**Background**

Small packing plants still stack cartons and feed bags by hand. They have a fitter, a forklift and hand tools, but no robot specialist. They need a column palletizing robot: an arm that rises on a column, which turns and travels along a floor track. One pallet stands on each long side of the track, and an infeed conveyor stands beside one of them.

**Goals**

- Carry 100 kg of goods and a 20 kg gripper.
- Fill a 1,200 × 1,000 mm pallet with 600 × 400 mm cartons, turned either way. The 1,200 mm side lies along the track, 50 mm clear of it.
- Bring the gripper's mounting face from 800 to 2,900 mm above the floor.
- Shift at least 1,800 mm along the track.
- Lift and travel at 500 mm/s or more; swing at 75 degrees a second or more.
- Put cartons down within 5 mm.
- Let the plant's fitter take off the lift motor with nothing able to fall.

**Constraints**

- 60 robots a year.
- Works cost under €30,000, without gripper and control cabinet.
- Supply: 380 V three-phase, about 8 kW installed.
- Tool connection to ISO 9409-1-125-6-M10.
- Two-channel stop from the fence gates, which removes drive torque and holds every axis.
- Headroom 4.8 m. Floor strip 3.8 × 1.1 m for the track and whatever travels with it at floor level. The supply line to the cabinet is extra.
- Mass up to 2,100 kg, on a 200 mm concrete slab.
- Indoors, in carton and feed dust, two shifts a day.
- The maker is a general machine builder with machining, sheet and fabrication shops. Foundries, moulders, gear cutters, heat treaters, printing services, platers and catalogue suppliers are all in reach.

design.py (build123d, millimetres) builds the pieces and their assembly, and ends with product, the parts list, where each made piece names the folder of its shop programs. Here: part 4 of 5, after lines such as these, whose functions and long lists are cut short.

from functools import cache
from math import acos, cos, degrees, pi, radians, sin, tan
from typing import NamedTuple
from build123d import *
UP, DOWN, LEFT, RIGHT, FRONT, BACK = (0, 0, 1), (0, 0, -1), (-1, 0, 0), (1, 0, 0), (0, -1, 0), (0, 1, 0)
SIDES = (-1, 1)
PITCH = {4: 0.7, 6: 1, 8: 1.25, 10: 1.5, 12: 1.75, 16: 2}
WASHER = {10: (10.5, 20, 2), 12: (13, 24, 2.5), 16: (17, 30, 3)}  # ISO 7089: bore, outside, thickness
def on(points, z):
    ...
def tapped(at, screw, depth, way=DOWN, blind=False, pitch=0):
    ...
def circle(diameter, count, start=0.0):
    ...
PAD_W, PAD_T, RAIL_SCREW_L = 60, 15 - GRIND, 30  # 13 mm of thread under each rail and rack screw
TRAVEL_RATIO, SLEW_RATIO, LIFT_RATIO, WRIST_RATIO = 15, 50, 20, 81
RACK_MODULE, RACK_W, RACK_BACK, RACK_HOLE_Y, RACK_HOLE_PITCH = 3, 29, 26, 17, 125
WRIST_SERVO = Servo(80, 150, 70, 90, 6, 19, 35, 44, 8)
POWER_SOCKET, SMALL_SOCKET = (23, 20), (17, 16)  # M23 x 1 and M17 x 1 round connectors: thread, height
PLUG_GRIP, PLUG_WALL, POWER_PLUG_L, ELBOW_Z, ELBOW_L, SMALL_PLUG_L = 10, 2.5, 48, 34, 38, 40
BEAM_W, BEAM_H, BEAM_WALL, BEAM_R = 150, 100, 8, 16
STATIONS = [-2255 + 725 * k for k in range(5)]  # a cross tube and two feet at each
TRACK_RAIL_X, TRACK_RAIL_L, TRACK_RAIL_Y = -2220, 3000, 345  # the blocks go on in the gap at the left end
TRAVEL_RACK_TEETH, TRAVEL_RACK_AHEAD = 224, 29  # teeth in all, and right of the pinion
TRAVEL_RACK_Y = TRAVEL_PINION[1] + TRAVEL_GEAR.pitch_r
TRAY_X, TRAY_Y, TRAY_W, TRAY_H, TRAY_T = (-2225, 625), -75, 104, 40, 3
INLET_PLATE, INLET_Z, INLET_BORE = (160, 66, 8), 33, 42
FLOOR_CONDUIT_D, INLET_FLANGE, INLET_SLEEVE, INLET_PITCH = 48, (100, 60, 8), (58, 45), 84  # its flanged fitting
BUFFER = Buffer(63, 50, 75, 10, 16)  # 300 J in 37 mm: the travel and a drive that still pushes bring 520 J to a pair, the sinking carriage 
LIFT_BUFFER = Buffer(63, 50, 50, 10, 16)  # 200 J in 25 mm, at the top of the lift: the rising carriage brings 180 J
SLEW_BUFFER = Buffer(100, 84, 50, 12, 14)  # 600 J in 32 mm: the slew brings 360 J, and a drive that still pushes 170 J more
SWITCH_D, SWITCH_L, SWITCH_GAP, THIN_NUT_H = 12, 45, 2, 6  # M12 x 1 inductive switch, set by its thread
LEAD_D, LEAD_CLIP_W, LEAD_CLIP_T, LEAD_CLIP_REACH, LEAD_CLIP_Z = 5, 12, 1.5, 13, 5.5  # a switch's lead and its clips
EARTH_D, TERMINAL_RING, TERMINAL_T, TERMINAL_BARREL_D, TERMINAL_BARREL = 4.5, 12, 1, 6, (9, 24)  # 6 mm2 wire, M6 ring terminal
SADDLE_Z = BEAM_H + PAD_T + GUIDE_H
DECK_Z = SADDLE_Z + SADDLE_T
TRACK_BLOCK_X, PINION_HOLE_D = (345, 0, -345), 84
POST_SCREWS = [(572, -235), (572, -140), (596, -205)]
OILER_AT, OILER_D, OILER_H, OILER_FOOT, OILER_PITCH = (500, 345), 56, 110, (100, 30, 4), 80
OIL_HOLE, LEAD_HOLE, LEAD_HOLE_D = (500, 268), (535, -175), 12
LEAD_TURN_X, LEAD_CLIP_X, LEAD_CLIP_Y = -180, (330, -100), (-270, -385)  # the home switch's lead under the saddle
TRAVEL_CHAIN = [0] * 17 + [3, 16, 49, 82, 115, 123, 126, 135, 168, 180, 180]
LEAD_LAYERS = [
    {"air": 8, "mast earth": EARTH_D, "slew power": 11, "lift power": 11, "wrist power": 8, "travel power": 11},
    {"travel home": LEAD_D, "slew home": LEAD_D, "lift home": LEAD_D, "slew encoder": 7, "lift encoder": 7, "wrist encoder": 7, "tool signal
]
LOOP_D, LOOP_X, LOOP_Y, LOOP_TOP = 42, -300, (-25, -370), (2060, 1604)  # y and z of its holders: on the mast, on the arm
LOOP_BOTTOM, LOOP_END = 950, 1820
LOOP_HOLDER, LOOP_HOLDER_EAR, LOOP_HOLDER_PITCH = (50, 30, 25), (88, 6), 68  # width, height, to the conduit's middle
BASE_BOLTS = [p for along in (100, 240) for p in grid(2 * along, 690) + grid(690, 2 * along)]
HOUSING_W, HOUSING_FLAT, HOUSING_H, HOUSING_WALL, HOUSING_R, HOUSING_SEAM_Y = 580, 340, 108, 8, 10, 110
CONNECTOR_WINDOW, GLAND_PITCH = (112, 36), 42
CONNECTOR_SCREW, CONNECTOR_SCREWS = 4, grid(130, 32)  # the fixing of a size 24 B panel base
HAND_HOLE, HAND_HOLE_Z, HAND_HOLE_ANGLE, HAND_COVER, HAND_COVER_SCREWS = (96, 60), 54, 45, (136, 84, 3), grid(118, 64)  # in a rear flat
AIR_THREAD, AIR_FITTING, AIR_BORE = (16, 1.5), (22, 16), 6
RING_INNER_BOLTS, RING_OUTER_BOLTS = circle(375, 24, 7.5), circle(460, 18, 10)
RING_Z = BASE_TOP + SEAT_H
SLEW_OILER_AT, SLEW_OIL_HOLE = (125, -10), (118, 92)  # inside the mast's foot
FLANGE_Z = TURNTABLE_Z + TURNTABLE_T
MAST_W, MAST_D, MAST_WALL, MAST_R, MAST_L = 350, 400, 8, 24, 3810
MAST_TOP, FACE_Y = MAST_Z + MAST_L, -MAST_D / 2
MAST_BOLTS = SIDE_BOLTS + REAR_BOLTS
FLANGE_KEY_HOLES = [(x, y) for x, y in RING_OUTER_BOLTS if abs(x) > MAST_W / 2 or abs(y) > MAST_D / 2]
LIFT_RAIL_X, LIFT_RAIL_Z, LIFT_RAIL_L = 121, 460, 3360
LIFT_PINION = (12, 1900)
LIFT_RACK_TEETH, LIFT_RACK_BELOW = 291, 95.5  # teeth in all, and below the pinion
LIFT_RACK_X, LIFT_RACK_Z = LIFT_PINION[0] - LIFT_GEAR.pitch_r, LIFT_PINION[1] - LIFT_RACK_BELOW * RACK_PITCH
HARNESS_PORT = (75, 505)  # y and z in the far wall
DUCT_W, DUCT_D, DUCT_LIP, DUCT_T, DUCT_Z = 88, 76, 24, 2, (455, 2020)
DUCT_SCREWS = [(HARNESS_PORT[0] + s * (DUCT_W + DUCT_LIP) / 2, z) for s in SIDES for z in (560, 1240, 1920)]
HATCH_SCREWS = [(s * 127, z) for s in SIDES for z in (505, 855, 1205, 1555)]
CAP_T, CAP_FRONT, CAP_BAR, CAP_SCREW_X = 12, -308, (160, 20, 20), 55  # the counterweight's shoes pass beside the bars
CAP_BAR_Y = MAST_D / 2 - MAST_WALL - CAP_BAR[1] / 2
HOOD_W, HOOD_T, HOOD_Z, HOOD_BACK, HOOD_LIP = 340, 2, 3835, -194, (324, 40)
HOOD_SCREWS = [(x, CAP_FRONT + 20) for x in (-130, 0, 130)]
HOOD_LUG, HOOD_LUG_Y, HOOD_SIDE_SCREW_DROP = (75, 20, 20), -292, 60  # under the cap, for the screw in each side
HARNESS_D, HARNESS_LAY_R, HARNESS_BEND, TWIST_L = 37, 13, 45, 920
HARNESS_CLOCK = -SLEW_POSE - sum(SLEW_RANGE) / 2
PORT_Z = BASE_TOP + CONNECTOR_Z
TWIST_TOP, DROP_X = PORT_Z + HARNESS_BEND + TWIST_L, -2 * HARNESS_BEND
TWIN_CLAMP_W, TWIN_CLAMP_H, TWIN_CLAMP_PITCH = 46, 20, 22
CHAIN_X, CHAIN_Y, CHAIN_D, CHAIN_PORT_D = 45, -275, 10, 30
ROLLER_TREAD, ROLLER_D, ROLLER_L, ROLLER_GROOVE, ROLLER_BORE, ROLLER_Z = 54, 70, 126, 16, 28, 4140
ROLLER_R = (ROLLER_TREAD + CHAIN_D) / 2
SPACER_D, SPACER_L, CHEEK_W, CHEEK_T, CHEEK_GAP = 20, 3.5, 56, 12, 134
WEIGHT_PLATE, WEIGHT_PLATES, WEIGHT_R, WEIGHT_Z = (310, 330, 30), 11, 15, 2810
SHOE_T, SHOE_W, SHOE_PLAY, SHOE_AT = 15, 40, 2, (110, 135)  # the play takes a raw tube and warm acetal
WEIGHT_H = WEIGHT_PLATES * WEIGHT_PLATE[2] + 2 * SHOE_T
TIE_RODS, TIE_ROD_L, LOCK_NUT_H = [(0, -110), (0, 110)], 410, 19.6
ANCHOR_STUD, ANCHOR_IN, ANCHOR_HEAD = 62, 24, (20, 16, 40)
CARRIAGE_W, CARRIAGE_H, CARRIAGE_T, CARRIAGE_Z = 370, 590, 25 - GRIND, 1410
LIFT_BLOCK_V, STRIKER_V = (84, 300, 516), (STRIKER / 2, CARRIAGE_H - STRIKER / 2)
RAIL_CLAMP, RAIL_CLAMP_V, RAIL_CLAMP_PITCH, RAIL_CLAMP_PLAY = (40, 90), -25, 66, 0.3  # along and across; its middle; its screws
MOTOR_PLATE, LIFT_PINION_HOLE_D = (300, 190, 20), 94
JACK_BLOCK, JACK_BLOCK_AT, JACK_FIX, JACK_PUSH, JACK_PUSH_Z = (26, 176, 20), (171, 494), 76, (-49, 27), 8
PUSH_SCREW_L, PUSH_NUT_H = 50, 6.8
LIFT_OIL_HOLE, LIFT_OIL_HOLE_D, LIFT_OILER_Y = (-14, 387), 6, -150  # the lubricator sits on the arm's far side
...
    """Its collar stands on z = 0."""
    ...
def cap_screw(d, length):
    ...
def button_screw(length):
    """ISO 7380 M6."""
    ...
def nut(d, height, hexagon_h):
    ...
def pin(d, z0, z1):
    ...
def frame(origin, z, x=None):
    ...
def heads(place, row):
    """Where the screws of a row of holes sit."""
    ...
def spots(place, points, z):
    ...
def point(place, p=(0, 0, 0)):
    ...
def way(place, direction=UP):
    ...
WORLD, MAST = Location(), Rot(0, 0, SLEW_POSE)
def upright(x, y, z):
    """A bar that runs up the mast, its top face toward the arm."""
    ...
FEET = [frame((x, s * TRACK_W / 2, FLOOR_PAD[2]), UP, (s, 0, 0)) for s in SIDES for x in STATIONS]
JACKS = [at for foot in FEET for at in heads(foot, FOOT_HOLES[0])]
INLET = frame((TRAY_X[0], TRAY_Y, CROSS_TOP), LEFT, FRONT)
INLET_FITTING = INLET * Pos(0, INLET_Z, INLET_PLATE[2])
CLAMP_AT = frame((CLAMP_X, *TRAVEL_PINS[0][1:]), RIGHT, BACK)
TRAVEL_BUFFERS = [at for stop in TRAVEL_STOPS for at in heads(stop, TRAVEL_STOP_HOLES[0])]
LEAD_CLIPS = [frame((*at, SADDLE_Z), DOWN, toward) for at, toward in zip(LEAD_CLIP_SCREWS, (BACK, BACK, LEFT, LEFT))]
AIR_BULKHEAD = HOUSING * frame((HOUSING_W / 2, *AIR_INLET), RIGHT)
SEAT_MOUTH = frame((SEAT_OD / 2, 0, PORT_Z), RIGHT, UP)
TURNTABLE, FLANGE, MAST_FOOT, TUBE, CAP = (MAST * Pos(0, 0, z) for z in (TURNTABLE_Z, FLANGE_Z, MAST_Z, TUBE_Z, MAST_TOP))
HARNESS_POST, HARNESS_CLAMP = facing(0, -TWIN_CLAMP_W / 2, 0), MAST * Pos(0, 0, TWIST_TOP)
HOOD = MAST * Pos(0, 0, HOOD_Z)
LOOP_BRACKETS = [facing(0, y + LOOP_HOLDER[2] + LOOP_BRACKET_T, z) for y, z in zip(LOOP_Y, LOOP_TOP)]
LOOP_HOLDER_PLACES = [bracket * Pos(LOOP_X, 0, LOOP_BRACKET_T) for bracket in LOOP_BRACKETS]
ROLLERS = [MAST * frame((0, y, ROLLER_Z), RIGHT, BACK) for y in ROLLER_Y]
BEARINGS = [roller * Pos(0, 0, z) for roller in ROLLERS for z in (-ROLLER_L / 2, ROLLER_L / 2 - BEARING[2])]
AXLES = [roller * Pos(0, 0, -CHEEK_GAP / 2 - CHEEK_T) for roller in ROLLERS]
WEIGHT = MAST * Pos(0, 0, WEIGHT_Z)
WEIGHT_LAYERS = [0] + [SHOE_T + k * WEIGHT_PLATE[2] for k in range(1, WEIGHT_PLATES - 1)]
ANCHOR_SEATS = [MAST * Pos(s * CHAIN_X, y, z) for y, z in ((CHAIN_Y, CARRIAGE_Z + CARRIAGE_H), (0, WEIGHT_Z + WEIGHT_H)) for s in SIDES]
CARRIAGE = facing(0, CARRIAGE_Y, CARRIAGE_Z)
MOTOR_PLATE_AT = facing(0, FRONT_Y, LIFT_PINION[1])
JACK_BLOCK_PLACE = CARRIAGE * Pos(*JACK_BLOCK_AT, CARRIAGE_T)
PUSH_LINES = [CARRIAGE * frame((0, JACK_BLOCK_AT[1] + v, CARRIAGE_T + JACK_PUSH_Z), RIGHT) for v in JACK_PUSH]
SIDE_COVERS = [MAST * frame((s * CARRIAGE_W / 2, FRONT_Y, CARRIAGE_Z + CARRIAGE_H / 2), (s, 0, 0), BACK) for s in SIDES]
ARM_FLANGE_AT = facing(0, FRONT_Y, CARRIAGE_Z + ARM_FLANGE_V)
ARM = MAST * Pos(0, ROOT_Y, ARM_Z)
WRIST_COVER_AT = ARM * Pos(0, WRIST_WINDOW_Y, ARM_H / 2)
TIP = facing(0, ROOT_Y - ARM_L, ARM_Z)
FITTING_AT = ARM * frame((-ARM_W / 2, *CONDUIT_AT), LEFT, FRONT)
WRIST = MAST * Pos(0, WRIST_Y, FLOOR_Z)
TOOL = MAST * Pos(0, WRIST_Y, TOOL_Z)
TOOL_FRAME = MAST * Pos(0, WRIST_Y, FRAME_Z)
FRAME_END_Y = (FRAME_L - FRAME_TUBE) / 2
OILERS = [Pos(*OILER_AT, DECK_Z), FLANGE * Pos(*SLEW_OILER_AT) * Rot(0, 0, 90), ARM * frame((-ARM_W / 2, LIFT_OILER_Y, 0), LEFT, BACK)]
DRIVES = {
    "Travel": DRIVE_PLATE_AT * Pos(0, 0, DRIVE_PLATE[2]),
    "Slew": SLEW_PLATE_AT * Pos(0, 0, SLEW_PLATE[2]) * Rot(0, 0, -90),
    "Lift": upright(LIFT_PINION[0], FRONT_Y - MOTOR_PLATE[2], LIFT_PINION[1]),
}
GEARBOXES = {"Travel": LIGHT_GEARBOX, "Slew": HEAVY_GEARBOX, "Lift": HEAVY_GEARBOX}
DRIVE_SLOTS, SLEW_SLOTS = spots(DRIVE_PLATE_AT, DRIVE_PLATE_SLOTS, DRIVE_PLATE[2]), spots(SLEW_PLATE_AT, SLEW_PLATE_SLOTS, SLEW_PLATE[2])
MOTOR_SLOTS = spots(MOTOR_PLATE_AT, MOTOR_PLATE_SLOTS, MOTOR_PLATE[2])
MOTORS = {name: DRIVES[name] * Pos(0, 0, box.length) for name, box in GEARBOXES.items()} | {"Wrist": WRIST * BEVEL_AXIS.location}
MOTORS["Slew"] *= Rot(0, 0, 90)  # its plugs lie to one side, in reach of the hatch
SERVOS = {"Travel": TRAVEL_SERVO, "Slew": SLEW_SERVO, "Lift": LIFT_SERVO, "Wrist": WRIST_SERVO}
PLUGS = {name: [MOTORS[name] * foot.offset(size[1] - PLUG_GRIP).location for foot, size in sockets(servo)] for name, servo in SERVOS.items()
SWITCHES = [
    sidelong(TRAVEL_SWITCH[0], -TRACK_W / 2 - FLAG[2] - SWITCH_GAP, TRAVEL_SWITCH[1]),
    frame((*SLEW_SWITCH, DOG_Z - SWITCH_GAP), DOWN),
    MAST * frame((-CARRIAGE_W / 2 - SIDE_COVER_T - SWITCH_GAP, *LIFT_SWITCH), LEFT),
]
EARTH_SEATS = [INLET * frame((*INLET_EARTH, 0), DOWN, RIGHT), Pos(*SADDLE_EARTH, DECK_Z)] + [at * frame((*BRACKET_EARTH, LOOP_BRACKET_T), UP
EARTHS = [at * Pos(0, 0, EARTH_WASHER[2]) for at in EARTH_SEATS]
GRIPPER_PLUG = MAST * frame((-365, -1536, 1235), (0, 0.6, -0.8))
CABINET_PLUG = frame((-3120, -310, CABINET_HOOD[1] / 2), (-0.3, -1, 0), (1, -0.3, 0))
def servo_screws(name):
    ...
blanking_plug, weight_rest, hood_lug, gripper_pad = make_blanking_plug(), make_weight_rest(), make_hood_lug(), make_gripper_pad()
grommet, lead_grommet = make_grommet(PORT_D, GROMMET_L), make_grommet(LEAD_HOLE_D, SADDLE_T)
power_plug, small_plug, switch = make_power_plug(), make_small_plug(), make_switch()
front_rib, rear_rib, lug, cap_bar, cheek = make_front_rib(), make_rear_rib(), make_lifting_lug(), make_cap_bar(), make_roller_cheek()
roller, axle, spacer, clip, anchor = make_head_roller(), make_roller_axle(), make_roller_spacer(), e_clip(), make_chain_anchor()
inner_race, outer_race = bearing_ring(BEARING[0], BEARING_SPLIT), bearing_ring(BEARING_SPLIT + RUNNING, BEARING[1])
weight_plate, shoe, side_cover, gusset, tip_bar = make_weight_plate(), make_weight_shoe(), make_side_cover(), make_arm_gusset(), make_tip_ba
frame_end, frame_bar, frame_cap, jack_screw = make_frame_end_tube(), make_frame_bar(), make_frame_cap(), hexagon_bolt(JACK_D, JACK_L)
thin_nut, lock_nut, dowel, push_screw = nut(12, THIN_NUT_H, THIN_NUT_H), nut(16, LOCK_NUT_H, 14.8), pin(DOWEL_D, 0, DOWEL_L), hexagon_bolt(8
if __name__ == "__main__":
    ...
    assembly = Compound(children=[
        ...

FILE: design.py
        *[at * button_screw(14) for place in LOOP_HOLDER_PLACES for at in heads(place, LOOP_HOLDER_HOLES)],  # Holder screw

        CAP * make_mast_cap(),  # Mast cap-1
        *[CAP * Pos(-CAP_BAR[0] / 2, s * CAP_BAR_Y, -CAP_BAR[2]) * cap_bar for s in SIDES],  # Cap bar
        *[at * cap_screw(10, 25) for at in heads(CAP, CAP_SCREWS)],  # Mast cap screw
        *[at * Pos(0, 0, z) * cheek for at in ROLLERS for z in (-CHEEK_GAP / 2 - CHEEK_T, CHEEK_GAP / 2)],  # Roller cheek
        *[at * roller for at in ROLLERS],  # Head roller
        *[at * inner_race for at in BEARINGS],  # Roller bearing inner
        *[at * outer_race for at in BEARINGS],  # Roller bearing outer
        *[at * Pos(0, 0, z) * spacer for at in ROLLERS for z in (-ROLLER_L / 2 - SPACER_L, ROLLER_L / 2)],  # Roller spacer
        *[at * axle for at in AXLES],  # Roller axle
        *[at * Pos(0, 0, CLIP_Z) * Rot(0, 0, 90) * clip for at in AXLES],  # Axle clip
        HOOD * make_hood(),  # Hood-1
        *[CAP * frame((s * (HOOD_W / 2 - HOOD_T - HOOD_LUG[2]), HOOD_LUG_Y, 0), (s, 0, 0), DOWN) * hood_lug for s in SIDES],  # Hood lug
        *[at * button_screw(12) for row in HOOD_HOLES for at in heads(HOOD, row)],  # Hood screw
        *[WEIGHT * Pos(0, 0, z) * weight_plate for z in WEIGHT_LAYERS],  # Weight plate
        WEIGHT * Pos(0, 0, WEIGHT_H - WEIGHT_PLATE[2]) * make_weight_top_plate(),  # Weight top plate-1
        *[WEIGHT * Pos(0, 0, z) * shoe for z in (WEIGHT_PLATE[2], WEIGHT_H - WEIGHT_PLATE[2] - SHOE_T)],  # Weight shoe
        *[at * pin(16, -TIE_ROD_L, 0) for at in spots(WEIGHT, TIE_RODS, (WEIGHT_H + TIE_ROD_L) / 2)],  # Tie rod
        *[WEIGHT * frame((x, y, z), toward) * lock_nut for z, toward in ((0, DOWN), (WEIGHT_H, UP)) for x, y in TIE_RODS],  # Tie rod nut
        *[at * Pos(0, 0, -ANCHOR_IN) * anchor for at in ANCHOR_SEATS],  # Chain anchor
        *[at * thin_nut for at in ANCHOR_SEATS],  # Anchor nut

        *[upright(s * LIFT_RAIL_X, FACE_Y - PAD_T, CARRIAGE_Z + v) * make_block() for v in LIFT_BLOCK_V for s in SIDES],  # Lift block
        upright(LIFT_RAIL_X, FACE_Y - PAD_T, CARRIAGE_Z + RAIL_CLAMP_V) * make_rail_clamp(),  # Rail clamp-1
        CARRIAGE * make_carriage_plate(),  # Carriage plate-1
        *[at * cap_screw(10, 25) for at in heads(CARRIAGE, CARRIAGE_BLOCK_SCREWS)],  # Carriage screw
        MOTOR_PLATE_AT * make_motor_plate(),  # Motor plate-1
        *[at * Pos(0, 0, WASHER[10][2]) * cap_screw(10, 40) for at in MOTOR_SLOTS],  # Motor plate screw
        JACK_BLOCK_PLACE * make_jack_block(),  # Jack block-1
        *[at * cap_screw(8, 30) for at in heads(JACK_BLOCK_PLACE, JACK_BLOCK_HOLES[0])],  # Jack block screw
        *[at * Pos(0, 0, MOTOR_PLATE[0] / 2 + PUSH_SCREW_L) * push_screw for at in PUSH_LINES],  # Mesh jack screw
        *[at * Pos(0, 0, JACK_BLOCK_AT[0] + JACK_BLOCK[0] / 2) * nut(8, PUSH_NUT_H, PUSH_NUT_H) for at in PUSH_LINES],  # Mesh jack nut
        *[at * side_cover for at in SIDE_COVERS],  # Side cover
        *[at * button_screw(12) for side in SIDE_COVERS for at in heads(side, SIDE_COVER_HOLES[0])],  # Side cover screw
        ARM_FLANGE_AT * make_arm_flange(),  # Arm flange-1
        *[at * cap_screw(16, 40) for at in heads(ARM_FLANGE_AT, ARM_FLANGE_HOLES[0])],  # Arm bolt
        ARM * make_arm_left_half(),  # Arm left half-1
        ARM * make_arm_right_half(),  # Arm right half-1
        *[ARM * frame((s * GUSSET_X + GUSSET_T / 2, 0, ARM_H / 2), LEFT, FRONT) * gusset for s in SIDES],  # Arm gusset
        LOOP_BRACKETS[1] * make_arm_conduit_bracket(),  # Arm conduit bracket-1
        ARM * Pos(*ARM_PORT, ARM_H / 2) * grommet,  # Grommet-2
        SEAT_MOUTH * make_seat_grommet(),  # Seat grommet-1
        WRIST_COVER_AT * make_wrist_cover(),  # Wrist cover-1
        *[at * button_screw(10) for at in heads(WRIST_COVER_AT, WRIST_COVER_HOLES[0])],  # Wrist cover screw
        *[upright(s * TIP_BAR_X, ROOT_Y - ARM_L + TIP_BAR[2], ARM_Z - TIP_BAR[0] / 2) * tip_bar for s in SIDES],  # Tip bar
        TIP * make_tip_cover(),  # Tip cover-1
        *[at * button_screw(12) for at in heads(TIP, TIP_COVER_HOLES[0])],  # Tip cover screw
        FITTING_AT * make_conduit_fitting(),  # Conduit fitting-1
        GRIPPER_PLUG * make_gripper_plug(),  # Gripper plug-1

        WRIST * make_wrist_seat(),  # Wrist seat-1
        WRIST * make_reducer_case(),  # Wrist reducer case-1
        WRIST * make_reducer_output(),  # Wrist reducer output-1
        MOTORS["Wrist"] * make_reducer_input(),  # Wrist reducer input-1

        *[at * cap_screw(8, 20) for at in heads(WRIST, WRIST_SEAT_HOLES[0])],  # Reducer screw
        MOTORS["Wrist"] * make_servo_stator(WRIST_SERVO),  # Wrist servo stator-1
        MOTORS["Wrist"] * make_servo_rotor(WRIST_SERVO),  # Wrist servo rotor-1
        *[at * cap_screw(6, 20) for at in servo_screws("Wrist")],  # Wrist servo screw
        PLUGS["Wrist"][0] * small_plug,  # Wrist power plug-1
        TOOL * make_tool_flange(),  # Tool flange-1
        *[at * cap_screw(8, 30) for at in heads(TOOL, TOOL_SCREWS)],  # Tool flange screw
        TOOL * Pos(*OUTPUT_PIN[0], TOOL_H + OUTPUT_PIN_PROUD - OUTPUT_PIN_SIZE[1]) * pin(OUTPUT_PIN_SIZE[0], 0, OUTPUT_PIN_SIZE[1]),  # Output pin-1
        TOOL * Pos(*TOOL_PIN, -TOOL_PIN_SEAT[1]) * make_diamond_pin(),  # Tool pin-1
        TOOL * Pos(0, 0, -FRAME_PLATE[2]) * make_frame_plate(),  # Frame plate-1
        *[TOOL * frame((x, y, -FRAME_PLATE[2]), DOWN) * cap_screw(10, 30) for x, y in TOOL_BOLTS],  # Frame screw
        *[TOOL_FRAME * frame((s * FRAME_END_L / 2, s * FRAME_END_Y, 0), UP, (-s, 0, 0)) * frame_end for s in SIDES],  # Frame end tube
        *[at * gripper_pad for at in spots(TOOL_FRAME, GRIPPER_PADS, -GRIPPER_PAD_PROUD)],  # Gripper pad
        *[TOOL_FRAME * frame((x, -FRAME_BAR_L / 2, 0), UP, BACK) * frame_bar for x in FRAME_BARS_X],  # Frame bar
        *[TOOL_FRAME * frame((i * FRAME_END_L / 2, j * FRAME_END_Y, 0), (i, 0, 0), (0, i, 0)) * frame_cap for j in SIDES for i in SIDES],  # Frame cap
    ])

    # ============================================================ parts list: name, number, what it is
    GREY, ORANGE, DARK, BLACK = "#b9bdc0 paint", "#ee7420 paint", "#2b3336 paint", "#17191c paint"
    S235, DC01, C45 = "mild steel S235", "steel DC01", "steel C45"

    def made(name, count, finish=GREY, material=S235, threads=()):
        return name, count, {"folder": name.lower().replace(" ", "_"), "material": material, "finish": finish} | ({"threads": list(threads)} if threads else {})

    def screws(name, count, standard, finish="blackened steel"):
        return name, count, {"bought": standard, "finish": finish}

    def bought(name, count, what, grams, finish="steel", material="steel", threads=()):
        return name, count, {"bought": what, "grams": grams, "finish": finish, "material": material} | ({"threads": list(threads)} if threads else {})

    def female(*rows):
        return [{"male": False, "d": r.d, "pitch": r.pitch, "from": p, "to": Vector(p) + Vector(r.way) * r.depth} for r in rows for p in r.at]

    def male(d, pitch, start, end):
        return [{"male": True, "d": d, "pitch": pitch, "from": start, "to": end}]

    def servo_parts(name, rating, grams):
        what = f"AC servo motor {rating}, 3000 rpm, 23 bit absolute encoder, PTC thermal protector"
        threads = [t for foot, (d, height) in sockets(SERVOS[name]) for t in male(d, 1, foot.offset(height).origin, foot.offset(2).origin)]
        return [bought(f"{name} servo stator", 1, what, round(0.78 * grams), BLACK, threads=threads), bought(f"{name} servo rotor", 1, what, round(0.22 * grams))]

    def gearbox_parts(name, ratio, rating, grams):
        box = GEARBOXES[name]
        what = f"planetary gearbox frame {box.frame}, {ratio}:1, {rating}, splined shaft DIN 5480 W{box.spline}, input clamp hub"
        return [
            bought(f"{name} gearbox case", 1, what, round(0.68 * grams), "#45474c paint", threads=female(*gearbox_threads(box))),
            bought(f"{name} gearbox output", 1, what, round(0.29 * grams), threads=female(shaft_thread(box))),
            bought(f"{name} gearbox input", 1, what, round(0.03 * grams)),
        ]

    def buffers(name, count, size, rating, grams):
        what = f"polyurethane buffer {size.d} x {size.length} with M{size.thread} stud, {rating}"
        return bought(name, count, what, grams, "#8a7c52 plastic", "TPU", male(size.thread, PITCH[size.thread], (0, 0, 0), (0, 0, -size.stud)))

    LIGHT_RATING, HEAVY_RATING = "260 N m rated, 470 N m peak, 10 kN radial", "600 N m rated, 1080 N m peak, 15 kN radial"
    TRACK_GUIDE, LIFT_GUIDE = (f"profile rail guide size 35 with flanged blocks and grease nipples, {length} long" for length in (TRACK_RAIL_L, LIFT_RAIL_L))
    SLEWING_RING = "four-point slewing ring bearing 486 x 327 x 56, internal gear module 5, 67 teeth, lip seals and grease nipples"
    REDUCER = f"right-angle cycloidal reducer size 20, {WRIST_RATIO}:1, 167 N m, with main bearing and input clamp hub"
    COVER = "pleated way cover of coated fabric with end frames, 2170 open, 112 shut"
    DRAG_CHAIN, GROMMET = f"drag chain 38 x 66, {len(TRAVEL_CHAIN)} links of pitch 58, bend radius 100, with end brackets", "open rubber grommet for a 50 mm hole"
    ZINC, GEAR_STEEL, TOOTHED_WASHER = "zinc steel", "case-hardening steel 16MnCr5", "serrated lock washer DIN 6798 A 6.4"
    # Cap screws are grade 12.9, and in mild steel are tightened to the torque of grade 8.8.
    # Every screw goes in with medium thread lock, but for those that have a lock nut or a serrated washer.
    PARTS = [
        made("Track beam", 2), made("Cross tube", len(STATIONS)), made("Track rail pad", 1), made("Track datum pad", 1), made("Rack ledge", 1), made("Left end plate", 2), made("Right end plate", 2),
        made("Floor pad", len(FEET)), made("Foot plate", len(FEET)), made("Foot rib", 2 * len(FEET)), made("Foot guard", 1), made("Chain tray", 1), made("Inlet plate", 1), made("Home flag", 1),
        made("Travel stop", 2), made("Striker", 4, "blackened steel"), made("Saddle", 1), made("Switch plate", 1), made("Post foot", 1), made("Chain post", 1), made("Post head", 1),
        made("Drive plate", 1), made("Slew drive plate", 1), made("Rack pinion", 1, "steel", GEAR_STEEL), made("Slew pinion", 1, "steel", GEAR_STEEL), made("Lift pinion", 1, "steel", GEAR_STEEL),
        made("End washer", 3, "blackened steel", C45), made("Base plate", 1), made("Ring seat", 1), made("Housing front", 1), made("Housing rear", 1), made("Housing lid", 1),
        made("Gear tray", 1), made("Cable sleeve", 1), made("Hand cover", 1, material=DC01), made("Stop post", 1), made("Stop head", 1), made("Turntable", 1),
        made("Mast flange", 1), made("Drum skirt", 1), made("Mast foot front", 1), made("Mast foot rear", 1), made("Mast tube", 1), made("Front rib", 2), made("Rear rib", 2),
        made("Weight rest", 2), made("Pin holster", 1), made("Lock pin", 1, "blackened steel", C45), made("Hood lug", 2),
        made("Lifting lug", 2), made("Slew dog", 1), made("Dog plate", 1), made("Lift stop", 2), made("Stop backing", 2),
        made("Lift rail pad", 1), made("Lift datum pad", 1), made("Lift rack pad", 1), made("Switch holder", 1), made("Mast conduit bracket", 1), made("Harness post", 1),
        made("Cable duct", 1, material=DC01), made("Hatch", 1, material=DC01), made("Mast cap", 1), made("Cap bar", 2), made("Roller cheek", 4),
        made("Head roller", 2, "blackened steel", C45), made("Roller spacer", 4, "blackened steel", C45), made("Roller axle", 2, "blackened steel", C45), made("Hood", 1, DARK, DC01),
        made("Weight plate", len(WEIGHT_LAYERS), DARK), made("Weight top plate", 1, DARK, threads=female(*WEIGHT_TOP_HOLES)), made("Weight shoe", 2, "white plastic", "acetal (POM)"),
        made("Carriage plate", 1, threads=female(CARRIAGE_ANCHORS)), made("Motor plate", 1), made("Jack block", 1, ORANGE), made("Side cover", 2, material=DC01),
        made("Arm flange", 1, ORANGE), made("Arm left half", 1, ORANGE), made("Arm right half", 1, ORANGE), made("Arm gusset", 2, ORANGE), made("Arm conduit bracket", 1, ORANGE),
        made("Tip bar", 2, ORANGE), made("Tip cover", 1, ORANGE), made("Wrist cover", 1, ORANGE), made("Wrist seat", 1, ORANGE), made("Tool flange", 1, "blackened steel", C45),
        made("Frame plate", 1), made("Frame end tube", 2), made("Frame bar", len(FRAME_BARS_X)), made("Frame cap", 4), made("Gripper pad", len(GRIPPER_PADS)),

        bought("Track rail", 2, TRACK_GUIDE, 18900), bought("Track block", 2 * len(TRACK_BLOCK_X), TRACK_GUIDE, 1560, threads=female(BLOCK_THREADS)),
        bought("Lift rail", 2, LIFT_GUIDE, 21200), bought("Lift block", 2 * len(LIFT_BLOCK_V), LIFT_GUIDE, 1560, threads=female(BLOCK_THREADS)),
        bought("Rail clamp", 1, "hand-operated clamp for profile rail size 35, with lever, holds 2 kN both ways", 1050, threads=female(RAIL_CLAMP_THREADS)),
        bought("Travel rack", 1, f"gear rack module 3, 29 x 29, {TRAVEL_RACK_TEETH} teeth, C45 induction hardened", 12100, "blackened steel"),
        bought("Lift rack", 1, f"gear rack module 3, 29 x 29, {LIFT_RACK_TEETH} teeth, C45 induction hardened", 15800, "blackened steel"),
        bought("Slewing ring inner", 1, SLEWING_RING, 14500), bought("Slewing ring outer", 1, SLEWING_RING, 16500, threads=female(RING_THREADS)),
        *gearbox_parts("Travel", TRAVEL_RATIO, LIGHT_RATING, 9600), *gearbox_parts("Slew", SLEW_RATIO, HEAVY_RATING, 16000), *gearbox_parts("Lift", LIFT_RATIO, HEAVY_RATING, 16000),
        *servo_parts("Travel", "2 kW, 6.4 N m, brake 12 N m", 11500), *servo_parts("Slew", "2.3 kW, 7.3 N m, brake 12 N m", 13000),
        *servo_parts("Lift", "3 kW, 9.6 N m, brake 16 N m", 15500), *servo_parts("Wrist", "750 W, 2.4 N m, brake 3.2 N m", 3500),
        bought("Wrist reducer case", 1, REDUCER, 5200, "#45474c paint", threads=female(REDUCER_THREADS, BEVEL_THREADS)),
        bought("Wrist reducer output", 1, REDUCER, 2400, threads=female(OUTPUT_THREADS)), bought("Wrist reducer input", 1, REDUCER, 400),
        buffers("Buffer", len(TRAVEL_BUFFERS) + 1, BUFFER, "300 J at 25 kN", 330), buffers("Lift buffer", 1, LIFT_BUFFER, "200 J at 25 kN", 250),
        buffers("Slew buffer", 2, SLEW_BUFFER, "600 J at 60 kN", 750),
        bought("Pleated cover", 2, COVER, 900, "#141414 fabric", "fabric"), bought("Cover end frame", 2, COVER, 440, BLACK, "steel", female(BELLOWS_THREADS)),
        bought("Cover saddle frame", 2, COVER, 90, BLACK, "aluminium"),
        bought("Drag chain", 1, DRAG_CHAIN, 2200, "black plastic", "PA6-GF30", female(CHAIN_THREADS)),
        bought("Drag chain foot", 2, DRAG_CHAIN, 70, ZINC, threads=female(CHAIN_FOOT_THREADS)),
        bought("Conduit holder", 2, "conduit holder for 42 mm corrugated conduit", 35, "black plastic", "PA6"),
        bought("Connector", 1, "heavy-duty modular connector size 24 B, keyed, 500 V 40 A, six modules, hood with two M32 glands", 900, "#77797f paint", "aluminium"),
        bought("Inlet fitting", 1, "flanged fitting for 48 mm corrugated conduit", 90, "black plastic", "PA6"),
        bought("Lead clamp", 1, "split strain relief block with rubber inserts", 110, "black plastic", "PA6", female(*CLAMP_THREADS)),
        bought("Power plug", 3, "keyed M23 angled motor plug, 630 V 28 A, with brake contacts", 130, BLACK, "zinc", female(tapped([(0, 0, 0)], POWER_SOCKET[0], PLUG_GRIP, UP, pitch=1))),
        bought("Encoder plug", 4, "keyed M17 encoder plug", 45, BLACK, "zinc", female(tapped([(0, 0, 0)], SMALL_SOCKET[0], PLUG_GRIP, UP, pitch=1))),
        bought("Wrist power plug", 1, "keyed M17 motor plug, 630 V 14 A, with brake contacts", 45, BLACK, "zinc", female(tapped([(0, 0, 0)], SMALL_SOCKET[0], PLUG_GRIP, UP, pitch=1))),
        bought("Cabinet plug", 1, "heavy-duty modular plug size 32 B to the control cabinet, keyed, 500 V 40 A, eight modules", 1100, "#77797f paint", "aluminium"),
        bought("Gripper plug", 1, "keyed round plug for the gripper, 24 V signals and air", 150, BLACK, "PA6"),
        bought("Home switch", 3, "inductive proximity switch M12x1, 24 V, 4 mm", 30, "chrome", "brass", male(SWITCH_D, 1, (0, 0, 0), (0, 0, SWITCH_L))),
        bought("Air bulkhead", 1, "push-in bulkhead union for 8 mm hose, M16x1.5", 40, "chrome", "brass", male(*AIR_THREAD, (0, 0, 0), (0, 0, -AIR_FITTING[1]))),
        bought("Conduit fitting", 1, "straight conduit fitting M25x1.5 for 28 mm conduit", 30, "black plastic", "PA6", male(*CONDUIT_THREAD, (0, 0, 0), (0, 0, -2 * ARM_WALL))),
        bought("Grommet", 2, GROMMET, 12, "black rubber", "rubber"), bought("Seat grommet", 1, "slit multi-hole strain relief grommet for a 50 mm hole", 25, "black rubber", "rubber"),
        bought("Harness clamp", 1, "split twin cable clamp with multi-hole rubber inserts", 210, "aluminium", "aluminium"),
        bought("Harness clip", 1, f"rubber-lined P-clip for a {HARNESS_D} mm bundle, M6", 40, ZINC),
        bought("Slew grommet", 1, "rubber sleeve grommet for a 64 mm hole", 30, "black rubber", "rubber"),
        bought("Lead grommet", 3, "rubber sleeve grommet for a 12 mm hole", 3, "black rubber", "rubber"),
        bought("Blanking plug", len(FLANGE_KEY_HOLES), "rubber blanking plug for a 14 mm hole", 2, "#b9bdc0 rubber", "rubber"),
        bought("Lead clip", len(LEAD_CLIPS), "P-clip for a 5 mm lead, M6", 4, ZINC), bought("Earth terminal", len(EARTHS), "ring terminal M6 for 6 mm2 earth wire", 3, "tin", "copper"),
        bought("Contact washer", len(EARTHS), TOOTHED_WASHER, 0.4, ZINC), bought("Earth lock washer", len(EARTHS), TOOTHED_WASHER, 0.4, ZINC),
        bought("Lubricator", len(OILERS), "self-contained single-point lubricator 125 ml", 320, "white plastic", "PA6"),
        bought("Tool pin", 1, "diamond locating pin 10 x 20 with collar, hardened", 12),
        bought("Chain anchor", 4, "leaf chain anchor bolt M12 for LL0644", 120, ZINC, threads=male(12, PITCH[12], (0, 0, 0), (0, 0, ANCHOR_STUD))),
        screws("Roller bearing inner", 4, "BEARING 6202", "steel"), screws("Roller bearing outer", 4, "BEARING 6202", "steel"), screws("Axle clip", 2, "DIN6799 12"),
        screws("Dowel", 8, "ISO2338 12x30", "steel"), screws("Output pin", 1, "ISO2338 6x20", "steel"), screws("Tie rod", 2, f"ROD M16x{TIE_ROD_L}", ZINC),
        screws("Track datum pin", len(TRACK_DATUM_PINS), "ISO2338 8x16", "steel"), screws("Lift datum pin", len(LIFT_DATUM_PINS), "ISO2338 8x16", "steel"),
        screws("Rack pin", 4, "ISO2338 8x40", "steel"), screws("Lock pin handle", 1, "ISO2338 8x80", "steel"),
        screws("Tie rod nut", 4, "ISO7040 M16", ZINC), screws("Anchor nut", 4, "ISO4035 M12", ZINC), screws("Switch nut", 3, "ISO4035 M12x1", ZINC),
        screws("Levelling screw", len(JACKS), "ISO4017 M12x35", ZINC), screws("Levelling nut", len(JACKS), "ISO4032 M12", ZINC), screws("End screw with thread lock", 3, "ISO10642 M10x25"),
        screws("Track rail screw", 2 * len(TRACK_RAIL_HOLES), "ISO4762 M8x30"), screws("Lift rail screw", 2 * len(LIFT_RAIL_HOLES), "ISO4762 M8x30"),
        screws("Travel rack screw", len(TRAVEL_RACK_HOLES), "ISO4762 M8x30"), screws("Lift rack screw", len(LIFT_RACK_HOLES), "ISO4762 M8x30"),
        screws("Saddle screw", len(SADDLE_BLOCK_SCREWS.at), "ISO4762 M10x25"), screws("Carriage screw", len(CARRIAGE_BLOCK_SCREWS.at), "ISO4762 M10x25"),
        screws("Base bolt", len(BASE_BOLTS), "ISO4762 M16x45"), screws("Mast bolt", len(MAST_BOLTS), "ISO4762 M16x55"), screws("Arm bolt", len(ARM_BOLTS), "ISO4762 M16x40"),
        screws("Ring screw", len(RING_INNER_BOLTS), "ISO4762 M12x50"), screws("Turntable screw", len(RING_OUTER_BOLTS), "ISO4762 M12x35"),
        screws("Drive plate screw", len(DRIVE_SLOTS), "ISO4762 M10x30"), screws("Slew plate screw", len(SLEW_SLOTS), "ISO4762 M12x50"), screws("Motor plate screw", len(MOTOR_SLOTS), "ISO4762 M10x40"),
        screws("Travel gearbox screw", 4, "ISO4762 M8x20"), screws("Slew gearbox screw", 4, "ISO4762 M10x25"), screws("Lift gearbox screw", 4, "ISO4762 M10x25"),
        screws("Frame screw", len(TOOL_BOLTS), "ISO4762 M10x30"), screws("Reducer screw", len(REDUCER_BOLTS), "ISO4762 M8x20"), screws("Post screw", len(POST_SCREWS), "ISO4762 M8x20"),
        screws("Servo screw", 12, "ISO4762 M8x30"), screws("Tool flange screw", len(OUTPUT_BOLTS), "ISO4762 M8x30"), screws("Wrist servo screw", 4, "ISO4762 M6x20"),
        screws("Striker screw", 8, "ISO4762 M10x25"), screws("Jack block screw", 2, "ISO4762 M8x30"), screws("Mast cap screw", 4, "ISO4762 M10x25"),
        screws("Connector screw", len(CONNECTOR_SCREWS), "ISO4762 M4x16"), screws("Inlet screw", 2, "ISO4762 M6x16"), screws("Switch plate screw", 2, "ISO4762 M6x16"), screws("Lubricator screw", 6, "ISO4762 M6x12"),
        screws("Lead clamp screw", 2, "ISO7380 M6x10"), screws("Hand cover screw", len(HAND_COVER_SCREWS), "ISO7380 M6x10", ZINC), screws("Wrist cover screw", len(WRIST_COVER_SCREWS), "ISO7380 M6x10", ZINC),
        screws("Cover end screw", 4, "ISO7380 M6x14"), screws("Cover tab screw", 4, "ISO7380 M6x12"), screws("Chain foot screw", 4, "ISO7380 M6x10"),
        screws("Post head screw", 2, "ISO7380 M6x16", ZINC), screws("Duct screw", len(DUCT_SCREWS), "ISO7380 M6x10", ZINC), screws("Hatch screw", len(HATCH_SCREWS), "ISO7380 M6x10", ZINC),
        screws("Hood screw", len(HOOD_SCREWS) + 2, "ISO7380 M6x12"), screws("Side cover screw", 6, "ISO7380 M6x12", ZINC), screws("Holder screw", 4, "ISO7380 M6x14"),
        screws("Tip cover screw", 2 * len(TIP_SCREW_Z), "ISO7380 M6x12", ZINC), screws("Mesh jack screw", 2, "ISO4017 M8x50"), screws("Mesh jack nut", 2, "ISO4032 M8"),
        screws("Slot washer", len(DRIVE_SLOTS + MOTOR_SLOTS), "ISO7089 M10"), screws("Slew plate washer", len(SLEW_SLOTS), "ISO7089 M12"), screws("Base washer", len(BASE_BOLTS), "ISO7089 M16"),
        screws("Earth screw", len(EARTHS), "ISO7380 M6x10", ZINC), screws("Lead clip screw", len(LEAD_CLIPS), "ISO7380 M6x10", ZINC),
        screws("Harness clamp screw", 2, "ISO4762 M6x55"), screws("Harness clip screw with thread lock", 1, "ISO7380 M6x10", ZINC),
    ]
    COUNT = {name: count for name, count, _ in PARTS}

    def copies(listing):
        """'Saddle, Buffer 1-2, Dowel 3' gives the names of those copies; a name alone gives all of them."""
        names = []
        for item in listing.split(", "):
            name, _, numbers = item.rpartition(" ") if item[-1].isdigit() else (item, "", f"1-{COUNT[item]}")
            ends = [int(n) for n in numbers.split("-")]
            names += [f"{name}-{k}" for k in range(ends[0], ends[-1] + 1)]
        return names

    def joined(how, *pairs):
        return [[a, b, how] for these, those in pairs for a in copies(these) for b in copies(those)]

    def put(listing, direction=None, travel=60, place=WORLD):
        step = {"put": [listing] if listing[0] == "@" else copies(listing)}
        return step | ({"from": way(place, direction), "travel": travel} if direction else {})

    def mast_put(listing, direction, travel=60):
        return put(listing, direction, travel, MAST)

    def along(listing, place, *moves):
        return put(listing) | {"path": [way(place, move) for move in moves]}

    def group(name, *steps):
        return {"group": name, "steps": list(steps)}

    def gearbox_steps(name, number, plate_copy, pinion_copy):
        """A gearbox on its plate, with its pinion."""
        at = DRIVES[name]
        return [
            put(plate_copy), put(f"{name} gearbox case, {name} gearbox output, {name} gearbox input", UP, 120, at), put(f"{name} gearbox screw", DOWN, 110, at),
            put(pinion_copy, DOWN, 80, at), put(f"End washer {number}", DOWN, 40, at), put(f"End screw with thread lock {number}", DOWN, 60, at),
        ]

    def drive_group(name, number, plate_copy, pinion_copy):
        at = MOTORS[name]
        return group(
            f"{name.lower()} drive", *gearbox_steps(name, number, plate_copy, pinion_copy), put(f"{name} servo stator, {name} servo rotor", UP, 70, at),
            put(f"Servo screw {4 * number - 3}-{4 * number}", UP, 320, at), put(f"Power plug {number}, Encoder plug {number}", RIGHT, 100, at),
        )

    def through_hatch(listing, rise, aside=0):
        return along(listing, MAST, (0, 0, rise), *([(aside, 0, 0)] if aside else []), (0, MAST_D + 100, 0))

    EARTH_STACK = ("Contact washer", "Earth terminal", "Earth lock washer", "Earth screw")

    def earth_steps(number):
        return [put(f"{name} {number}", UP, 60, EARTH_SEATS[number - 1]) for name in EARTH_STACK]

    def roller_steps(n):
        at, first, second = ROLLERS[n - 1], 2 * n - 1, 2 * n
        return [
            group(f"roller {n}", put(f"Head roller {n}"), put(f"Roller bearing inner {first}, Roller bearing outer {first}", DOWN, 30, at),
                  put(f"Roller bearing inner {second}, Roller bearing outer {second}", UP, 30, at)),
            put(f"@roller {n}", DOWN, 100), put(f"Roller spacer {first}-{second}", DOWN, 60), put(f"Roller axle {n}", DOWN, 280, at), put(f"Axle clip {n}", DOWN, 60),
        ]

    def locked_steps(bolt, lock, numbers, place=WORLD, travel=60):
        """The lock nut is run onto its bolt, then the bolt goes in."""
        return [step for n in numbers for step in (group(f"{lock} {n}".lower(), put(f"{bolt} {n}"), put(f"{lock} {n}", DOWN, 60, place)), put(f"@{lock} {n}".lower(), UP, travel, place))]

    # ============================================================ cables
    # Supply, from the cabinet's plug: 380 V three-phase drives, 24 V 10 A for brakes, switches and gripper, air at 0.6 MPa.
    # The cabinet holds the isolator, a 25 A breaker, the 24 V fuses and the braking resistors; each drive watches its motor's current and PTC.
    # Its two-channel stop circuit, with the gates of the fence that the robot works in, removes torque from all four drives and drops their brakes.
    # Each circuit has a sheathed chain-rated lead of its own, unbroken through floor conduit, tray and drag chain. Those for the mast
    # end in the connector on the housing, and go on from there as PUR robot cables and hose, torsion-rated for +-360 degrees a metre.
    #   travel servo   drive 1, 400 V, 5 A rated, limited to 8 A; brake output 1, 24 V 0.9 A      travel power, 4 x 2.5 + 2 x 0.75; travel encoder, 5 V 0.2 A
    #   slew servo     drive 2, 400 V, 6 A rated, limited to 10.5 A; brake output 2, 24 V 0.9 A    slew power, 4 x 2.5 + 2 x 0.75; slew encoder
    #   lift servo     drive 3, 400 V, 8 A rated, limited to 22.5 A; brake output 3, 24 V 1 A      lift power, 4 x 2.5 + 2 x 0.75; lift encoder
    #   wrist servo    drive 4, 400 V, 2.5 A rated, limited to 6.5 A; brake output 4, 24 V 0.5 A   wrist power, 4 x 0.75 + 2 x 0.5; wrist encoder
    #   home switches  inputs 1 to 3, 24 V 10 mA: travel home, slew home, lift home
    #   gripper        4 outputs and 4 inputs, 24 V 2 A, by the tool signals; 8 mm air hose. It brings its own coiled lead for the wrist's turn.
    #   earth          each motor by the fourth core of its power lead; track, saddle, mast and arm by a 6 mm2 wire each
    def stations(body, place, *points):
        return [(body, point(place, p)) for p in points]

    def lane(route, offset):
        """The same route, so far to one side: the offset is carried round each corner."""
        ways = [(b - a).normalized() for (_, a), (_, b) in zip(route, route[1:])]
        shifted, offset = [], Vector(offset)
        for (body, corner), come, go in zip(route, ways[:1] + ways, ways + ways[-1:]):
            mitre = offset - come * (offset.dot(come + go) / come.dot(come + go))
            shifted.append((body, corner + mitre))
            offset = mitre - go * mitre.dot(go)
        return shifted

    def cable(d, route, finish="black rubber", radius=0, wide=0):
        """Straight from corner to corner, and round each at four diameters' radius; the first wide corners lie in the floor conduit."""
        legs = [b - a for (_, a), (_, b) in zip(route, route[1:])]
        through = [[*route[0], legs[0].normalized()]]
        for k, ((body, corner), come, go) in enumerate(zip(route[1:], legs, legs[1:])):
            room = min(come.length * (0.48 if k else 0.9), go.length * (0.48 if k < len(legs) - 2 else 0.9))
            reach = min(max((FLOOR_BEND if k < wide else radius or 4 * d) * tan(radians(come.get_angle(go)) / 2), d), room)
            through += [[body, corner + leg.normalized() * (s * reach), leg.normalized()] for s, leg in zip(SIDES, (come, go))]
        return {"d": d, "finish": finish, "through": through + [[*route[-1], legs[-1].normalized()]]}

    def into_plug(body, plug, angled=False, lead=60):
        tail = [(ELBOW_L + lead, 0, ELBOW_Z), (ELBOW_L, 0, ELBOW_Z)] if angled else [(0, 0, SMALL_PLUG_L + lead), (0, 0, SMALL_PLUG_L)]
        return stations(body, plug, *tail)

    def into_switch(body, number, lead=25):
        return stations(body, SWITCHES[number], (0, 0, SWITCH_L + lead), (0, 0, SWITCH_L))

    def into_earth(body, number, lead):
        return stations(body, EARTHS[number], *[(TERMINAL_BARREL[1] + run, 0, (TERMINAL_BARREL_D + TERMINAL_T) / 2) for run in (lead, 0)])

    RED, WHITE, GREEN = "#b0303a rubber", "#d8d8d8 rubber", "#7a9a2e rubber"
    COLOURS = {"air": WHITE} | {name: GREEN for name in ("track earth", "saddle earth", "mast earth")} | {f"{name} encoder": RED for name in ("slew", "lift", "wrist")}
    FLOOR_WAY = (
        stations("track", INLET_FITTING, (0, 0, INLET_FLANGE[2]), (0, 0, 280))
        + stations("track", Pos(0, 0, FLOOR_CONDUIT_D / 2), (-2610, 170, 0), (-2500, 380, 0), (-2660, 560, 0), (-2920, 540, 0))
        + stations("track", CABINET_PLUG, (0, 0, -200), (0, 0, 0))
    )
    FLOOR_BEND, CORE_R, RING_R = 140, 6.5, 16.3  # in the floor conduit the three thick leads lie in the middle, and the others round them
    THICK = [name for name, d in LEADS.items() if d == max(LEADS.values())]
    THIN = {name: LEADS[name] for name in [*LEAD_LAYERS[0], *reversed(LEAD_LAYERS[1])] if name not in THICK} | {"track earth": EARTH_D}
    FLOOR_LANES = dict(zip(THICK, circle(2 * CORE_R, len(THICK), 150))) | {
        name: circle(2 * RING_R, 1, 30 + degrees(arc / RING_R))[0] for name, arc in zip(THIN, side_by_side([*THIN.values()], 2 * pi * RING_R))
    }
    CURL, HEAD_Z = TRAVEL_CHAIN.count(0), TRAVEL_PINS[-1][2]
    TRAVEL_WAY = stations("track", CLAMP_AT, (0, 0, -40)) + stations("track", WORLD, TRAVEL_PINS[0]) + stations("saddle", WORLD, *TRAVEL_PINS[CURL:-1])

    def floor_lead(name):
        """From the cabinet's plug to just inside the inlet."""
        way_in = lane(stations("track", INLET, (0, INLET_Z, -40)) + FLOOR_WAY[1:], (0, *FLOOR_LANES[name]))
        return way_in[::-1]

    def travel_lead(name, drop_x, tail):
        """On through tray and drag chain, and down from the post's head at drop_x."""
        (y, z), start = CHAIN_LANES[name], floor_lead(name)
        route = start + lane(TRAVEL_WAY, (0, y, z)) + on_saddle((drop_x, TRAY_Y + y, HEAD_Z - z)) + tail
        return cable(LEADS[name], route, COLOURS.get(name, "black rubber"), wide=len(start) - 2)

    def on_saddle(*points):
        return stations("saddle", WORLD, *points)

    def on_mast(*points):
        return stations("mast", MAST, *points)

    def on_carriage(*points):
        return stations("carriage", MAST, *points)

    LOOP_R = (LOOP_Y[0] - LOOP_Y[1]) / 2
    DUCT_X, OVER_Z = -MAST_W / 2 - DUCT_D / 2 - 10, LOOP_TOP[0] + 140
    LOOP = (
        on_mast((LOOP_X, LOOP_Y[0], LOOP_TOP[0] + LOOP_HOLDER[1]))
        + on_mast(*[(LOOP_X, LOOP_Y[0] - LOOP_R + u / cos(radians(15)), LOOP_BOTTOM + LOOP_R - v / cos(radians(15))) for u, v in circle(2 * LOOP_R, 12, 15)[:6]])
        + on_carriage((LOOP_X, LOOP_Y[1], LOOP_TOP[1]))
    )
    ARCH_Z, FORK_Z = TWIST_TOP + TWIN_CLAMP_H + HARNESS_BEND, 760  # under the post the slew servo's leads leave the others
    TO_AXIS = on_saddle(*on([(HOUSING_W / 2, 0), (0, 0)], PORT_Z), (0, 0, TWIST_TOP))
    ARCH = on_mast((0, 0, TWIST_TOP), (0, 0, ARCH_Z), (DROP_X, 0, ARCH_Z), (DROP_X, 0, FORK_Z))
    TO_DUCT = ARCH + on_mast((DROP_X, *HARNESS_PORT), (DUCT_X, *HARNESS_PORT))
    UP_DUCT = TO_DUCT + on_mast((DUCT_X, HARNESS_PORT[0], OVER_Z))
    HARNESS = UP_DUCT + on_mast((LOOP_X, LOOP_Y[0], OVER_Z)) + LOOP
    HARNESS_COLOURS = dict.fromkeys(HARNESS_LEADS, "black rubber") | {"air": WHITE, "mast earth": GREEN, "arm earth": GREEN}

    ARM_PORT_AT = (ARM_PORT[0], ROOT_Y + ARM_PORT[1])
    INTO_ARM = on_carriage((LOOP_X, LOOP_Y[1], 1880), (-110, ARM_PORT_AT[1], 1880), (*ARM_PORT_AT, 1780), (*ARM_PORT_AT, ARM_Z))

    def harness_lane(name, route):
        return lane(route, way(HARNESS_CLAMP * Rot(0, 0, HARNESS_CLOCK), (*HARNESS_LANES[name], 0)))

    def twisting_lead(name, route):
        """From the housing's wall round the bend under the sleeve, free up the slew axis, and on along its route from the clamp."""
        d, (x, y) = HARNESS_LEADS[name], HARNESS_LANES[name]
        start, finish = lane(TO_AXIS, (0, y, x)), HARNESS_COLOURS[name]
        if name == "air":
            start = stations("saddle", AIR_BULKHEAD, (0, 0, -AIR_FITTING[1]), (0, 0, -44)) + on_saddle((246, y, PORT_Z + x)) + start[1:]
        fixed, turning = cable(d, start, finish, HARNESS_BEND - x), cable(d, route, finish, 50)
        return fixed | {"through": fixed["through"][:-1] + turning["through"]}

    def harness_lead(name, shared, tail):
        return twisting_lead(name, harness_lane(name, shared) + tail)

    def arm_way(name, onward=-150):
        return harness_lane(name, HARNESS + INTO_ARM + on_carriage((ARM_PORT_AT[0], ARM_PORT_AT[1] + onward, ARM_Z)))[:-1]

    def wrist_lead(name, z, plug):
        """A loop toward the arm's root lets the plug come up through the window."""
        return twisting_lead(name, arm_way(name, 150) + on_carriage(*on([(-55, -440), (55, -440), (55, -680)], z)) + into_plug("carriage", plug, lead=261))

    GLAND_X = HOUSING_W / 2 + CONNECTOR_L
    POWER_WAY = on_saddle(*on([(GLAND_X, GLAND_PITCH / 2), (525, GLAND_PITCH / 2), (535, -85)], PORT_Z), (535, -85, HEAD_Z))
    SIGNAL_WAY = on_saddle(*on([(GLAND_X, -GLAND_PITCH / 2), (485, -GLAND_PITCH / 2)], PORT_Z), (480, -145, 214), (575, -110, 214), (555, -85, HEAD_Z))
    POWER_GLAND = {"slew power": (-6, 0), "lift power": (6, 0), "wrist power": (0, 8), "mast earth": (0, -7)}
    SIGNAL_GLAND = dict(zip(("slew home", "lift home", "slew encoder", "lift encoder", "wrist encoder", "tool signals"), circle(15, 6)))

    def into_gland(route, offset):
        return lane(route, (0, *offset))[-2::-1]

    UNDER_SADDLE = on_saddle((*LEAD_HOLE, 143), *on([(440, LEAD_HOLE[1]), (LEAD_TURN_X, LEAD_HOLE[1]), (LEAD_TURN_X, -487)], SADDLE_Z - LEAD_CLIP_Z))
    FITTING_Y, FITTING_Z, GRIPPER_BEND = ROOT_Y + CONDUIT_AT[0], ARM_Z + CONDUIT_AT[1], 100
    GRIPPER_WAY = (  # it hangs outside the circle that the tool frame sweeps
        stations("carriage", FITTING_AT, (0, 0, FITTING[1]), (0, 0, FITTING[1] + 60)) + on_carriage((-350, -1521, 1548), (-365, -1586, 1400))
        + stations("gripper plug", GRIPPER_PLUG, (0, 0, -80), (0, 0, 0))
    )

    def gripper_lead(name, z):
        """On past the wrist's reducer, and unbroken through the gripper conduit to its plug."""
        in_arm = on_carriage((75, -800, FITTING_Z + 40 + z), (75, -1441, FITTING_Z + 40 + z), *on([(20, FITTING_Y), (-ARM_W / 2 - FITTING[1], FITTING_Y)], FITTING_Z + z))
        inside, outside = twisting_lead(name, arm_way(name) + in_arm), cable(HARNESS_LEADS[name], lane(GRIPPER_WAY, (0, 0, z)), radius=GRIPPER_BEND)
        return inside | {"through": inside["through"][:-1] + outside["through"]}

    def leaf_chain(side):
        x, top, bend_z = side * CHAIN_X, ANCHOR_STUD - ANCHOR_IN + ANCHOR_HEAD[2], ROLLER_Z + ROLLER_R + 0.5
        route = on_carriage((x, CHAIN_Y, CARRIAGE_Z + CARRIAGE_H + top)) + on_mast((x, CHAIN_Y - 0.5, bend_z), (x, 0.5, bend_z)) + stations("counterweight", MAST, (x, 0, WEIGHT_Z + WEIGHT_H + top))
        return cable(CHAIN_D, route, "blackened steel", ROLLER_R)

    OIL_D, OIL_OUT, OIL_Z = 4, 25, BEAM_H + PAD_T + RACK_W + 5
    LIFT_OIL_Z = CARRIAGE_Z + LIFT_OIL_HOLE[1]
    cables = [
        cable(FLOOR_CONDUIT_D, FLOOR_WAY, radius=FLOOR_BEND),  # floor conduit
        cable(EARTH_D, floor_lead("track earth") + stations("track", INLET, (30, 55, -75), (132, 55, -75)) + into_earth("track", 0, 40), GREEN, wide=len(FLOOR_WAY) - 2),
        travel_lead("saddle earth", 565, on_saddle((565, -54, 230)) + into_earth("saddle", 1, 70)),
        travel_lead("travel power", 505, on_saddle((505, -49, 300), (615, 0, 210), (617, 187, 210)) + into_plug("saddle", PLUGS["Travel"][0], True)[1:]),
        travel_lead("travel encoder", 550, on_saddle((550, -47, 290), (610, 10, 235), (660, 187, 305), (660, 187, 485)) + into_plug("saddle", PLUGS["Travel"][1], lead=45)),
        travel_lead("travel home", LEAD_HOLE[0], on_saddle((*LEAD_HOLE, 255)) + UNDER_SADDLE + into_switch("saddle", 0, 34)),
        travel_lead("air", 540, on_saddle((410, 40, 310)) + stations("saddle", AIR_BULKHEAD, (0, 0, 60), (0, 0, AIR_FITTING[1]))),
        *[travel_lead(name, 535, into_gland(POWER_WAY, offset)) for name, offset in POWER_GLAND.items()],
        *[travel_lead(name, 555, into_gland(SIGNAL_WAY, offset)) for name, offset in SIGNAL_GLAND.items()],
        harness_lead("mast earth", UP_DUCT, into_earth("mast", 2, OVER_Z - LOOP_TOP[0] - TERMINAL_BARREL[1])),
        harness_lead("arm earth", HARNESS, on_carriage((LOOP_X, LOOP_Y[1], 1880)) + into_earth("carriage", 3, 250)),
        cable(LEAD_D, on_saddle((HOUSING_W / 2, 38, PORT_Z + 10), (262, 38, PORT_Z + 10)) + into_switch("saddle", 1, 43)),  # slew home
        harness_lead("slew power", ARCH, on_mast((DROP_X, -90, 600), (109, -90, 600)) + into_plug("mast", PLUGS["Slew"][0], True, 97)),
        harness_lead("slew encoder", ARCH, on_mast(*on([(DROP_X, -130), (137, -130)], FORK_Z)) + into_plug("mast", PLUGS["Slew"][1], lead=50)),
        harness_lead("lift home", TO_DUCT + on_mast((DUCT_X, HARNESS_PORT[0], OVER_Z - 80)), on_mast((-215, -60, OVER_Z - 80), (-215, -60, 1800)) + into_switch("mast", 2)),
        harness_lead("lift power", HARNESS, on_carriage((LOOP_X, LOOP_Y[1], 2010), (LIFT_PINION[0], -420, 2010)) + into_plug("carriage", PLUGS["Lift"][0], True)),
        harness_lead("lift encoder", HARNESS, on_carriage((LOOP_X, LOOP_Y[1], 2015)) + into_plug("carriage", PLUGS["Lift"][1], lead=28)),
        wrist_lead("wrist power", ARM_Z - 10, PLUGS["Wrist"][0]),
        wrist_lead("wrist encoder", ARM_Z + 10, PLUGS["Wrist"][1]),
        gripper_lead("tool signals", 4),
        gripper_lead("air", -4),
        cable(LOOP_D, LOOP + on_carriage((LOOP_X, LOOP_Y[1], LOOP_END)), radius=LOOP_R),  # the lift's conduit
        cable(CONDUIT_D, GRIPPER_WAY, radius=GRIPPER_BEND),  # gripper conduit
        cable(OIL_D, stations("saddle", OILERS[0], (0, -OILER_D / 2, OIL_OUT)) + on_saddle((*OIL_HOLE, DECK_Z + OIL_OUT), (*OIL_HOLE, OIL_Z), (OIL_HOLE[0] - 25, TRAVEL_RACK_Y + 4, OIL_Z)), WHITE),  # oil to the travel rack
        cable(OIL_D, stations("mast", OILERS[1], (OILER_D / 2, 0, OIL_OUT)) + on_mast((*SLEW_OIL_HOLE, FLANGE_Z + OIL_OUT), (*SLEW_OIL_HOLE, RING_Z + 45), (126, 98, RING_Z + 30)), WHITE),  # to the ring's teeth
        cable(OIL_D, stations("carriage", OILERS[2], (0, -OILER_D / 2, OIL_OUT), (0, ARM_Z - LIFT_OIL_Z, OIL_OUT))
              + on_carriage(*on([(LIFT_OIL_HOLE[0], -345), (LIFT_OIL_HOLE[0], -248), (LIFT_RACK_X + 7, -230)], LIFT_OIL_Z)), WHITE),  # to the lift rack
        *[leaf_chain(s) for s in SIDES],
    ]

    # ============================================================ the product
    def joint(name, kind, parent, child, place, axis=UP, limits=None):
        return {"name": name, "type": kind, "on": parent, "moves": child, "at": place.position, "axis": way(place, axis)} | ({"range": limits} if limits else {})

    def geared(follower, driver, ratio, between, **how):
        return {"follows": follower, "drive": driver, "ratio": ratio, "between": copies(between)} | how

    def drive(name, rated, peak, speed):
        return {"joint": name.lower(), "by": copies(f"{name} servo stator, {name} servo rotor"), "rated": rated, "peak": peak, "speed": speed, "brake": True}

    def pinion_parts(name, number, pinion_copy):
        return copies(f"{name} gearbox output, {pinion_copy}, End washer {number}, End screw with thread lock {number}")

    def earth_parts(number):
        return [f"{name}-{number}" for name in EARTH_STACK]

    def seated(face, register, size):
        return {"general": "ISO 2768-mK", "datums": [face, register], "features": [{"at": register, "size": size, "ra": 1.6}]}

    FEET_A_SIDE = len(STATIONS)
    product = {
        "name": "track-mounted column palletizing robot",
        "yearly": 60,
        "pieces": {name: piece for name, _, piece in PARTS},
        "bodies": {
            "track": copies("Track beam"),
            "saddle": copies(
                "Track block, Saddle, Saddle screw, Striker 1-2, Striker screw 1-4, Switch plate, Switch plate screw, Home switch 1-2, Switch nut 1-2, Post foot, Chain post, "
                "Post head, Post screw, Post head screw, Drag chain, Cover saddle frame, Cover tab screw, Lubricator 1, Lubricator screw 1-2, Drive plate, Drive plate screw, Travel gearbox screw, "
                "Travel gearbox case, Travel servo stator, Servo screw 1-4, Power plug 1, Encoder plug 1, Base plate, Base bolt, Dowel 1-2, Ring seat, Housing front, "
                "Housing rear, Housing lid, Stop post, Stop head, Slew buffer, Connector, Connector screw, Air bulkhead, Slewing ring inner, Ring screw, "
                "Gear tray, Cable sleeve, Slew grommet, Seat grommet, Hand cover, Hand cover screw, Base washer, Slot washer 1-4, Lead grommet 1-2, Lead clip, Lead clip screw"
            ) + earth_parts(2),
            "mast": copies(
                "Slewing ring outer, Turntable, Turntable screw, Dowel 5-8, Slew drive plate, Slew plate screw, Slew gearbox screw, Slew gearbox case, Slew servo stator, Servo screw 5-8, "
                "Power plug 2, Encoder plug 2, Mast flange, Mast bolt, Blanking plug, Drum skirt, Mast foot front, Mast foot rear, Mast tube, Front rib, Rear rib, Lifting lug, Slew dog, "
                "Lift rail pad, Lift datum pad, Lift datum pin, Lift rack pad, Rack pin 3-4, Weight rest, Pin holster, Lock pin, Lock pin handle, Lubricator 2, Lubricator screw 3-4, Lead grommet 3, "
                "Switch holder, Home switch 3, Switch nut 3, Mast conduit bracket, Lift stop, Lift buffer, Buffer 5, Lift rail, Lift rail screw, Lift rack, Lift rack screw, Grommet 1, "
                "Cable duct, Duct screw, Hatch, Hatch screw, Conduit holder 1, Holder screw 1-2, Mast cap, Cap bar, Mast cap screw, Roller cheek, Roller bearing inner, "
                "Roller spacer, Roller axle, Axle clip, Hood, Hood lug, Hood screw, Dog plate, Stop backing, Slew plate washer, "
                "Harness post, Harness clamp, Harness clamp screw, Harness clip, Harness clip screw with thread lock"
            ) + earth_parts(3),
            "carriage": copies(
                "Lift block, Rail clamp, Carriage plate, Carriage screw, Striker 3-4, Striker screw 5-8, Chain anchor 1-2, Anchor nut 1-2, Motor plate, Motor plate screw, Lift gearbox screw, "
                "Lift gearbox case, Lift servo stator, Servo screw 9-12, Power plug 3, Encoder plug 3-4, Jack block, Jack block screw, Mesh jack screw, Mesh jack nut, Side cover, Side cover screw, "
                "Arm flange, Arm bolt, Dowel 3-4, Arm left half, Arm right half, Arm gusset, Arm conduit bracket, Conduit holder 2, Holder screw 3-4, Grommet 2, Tip bar, Tip cover, Tip cover screw, "
                "Conduit fitting, Wrist seat, Wrist reducer case, Reducer screw, Wrist servo stator, Wrist servo screw, Wrist power plug, Wrist cover, Wrist cover screw, "
                "Slot washer 5-10, Lubricator 3, Lubricator screw 5-6"
            ) + earth_parts(4),
            "tool": copies("Wrist reducer output, Tool flange, Tool flange screw, Output pin, Tool pin, Frame plate, Frame screw, Frame end tube, Frame bar, Frame cap, Gripper pad"),
            "gripper plug": copies("Gripper plug"),
            "counterweight": copies("Weight shoe, Weight plate, Weight top plate, Tie rod, Tie rod nut, Chain anchor 3-4, Anchor nut 3-4"),
            "front roller": copies("Head roller 1, Roller bearing outer 1-2"),
            "rear roller": copies("Head roller 2, Roller bearing outer 3-4"),
            "travel pinion": pinion_parts("Travel", 1, "Rack pinion"),
            "slew pinion": pinion_parts("Slew", 2, "Slew pinion"),
            "lift pinion": pinion_parts("Lift", 3, "Lift pinion"),
            **{f"{name.lower()} rotor": copies(f"{name} servo rotor, {name} gearbox input") for name in DRIVES},
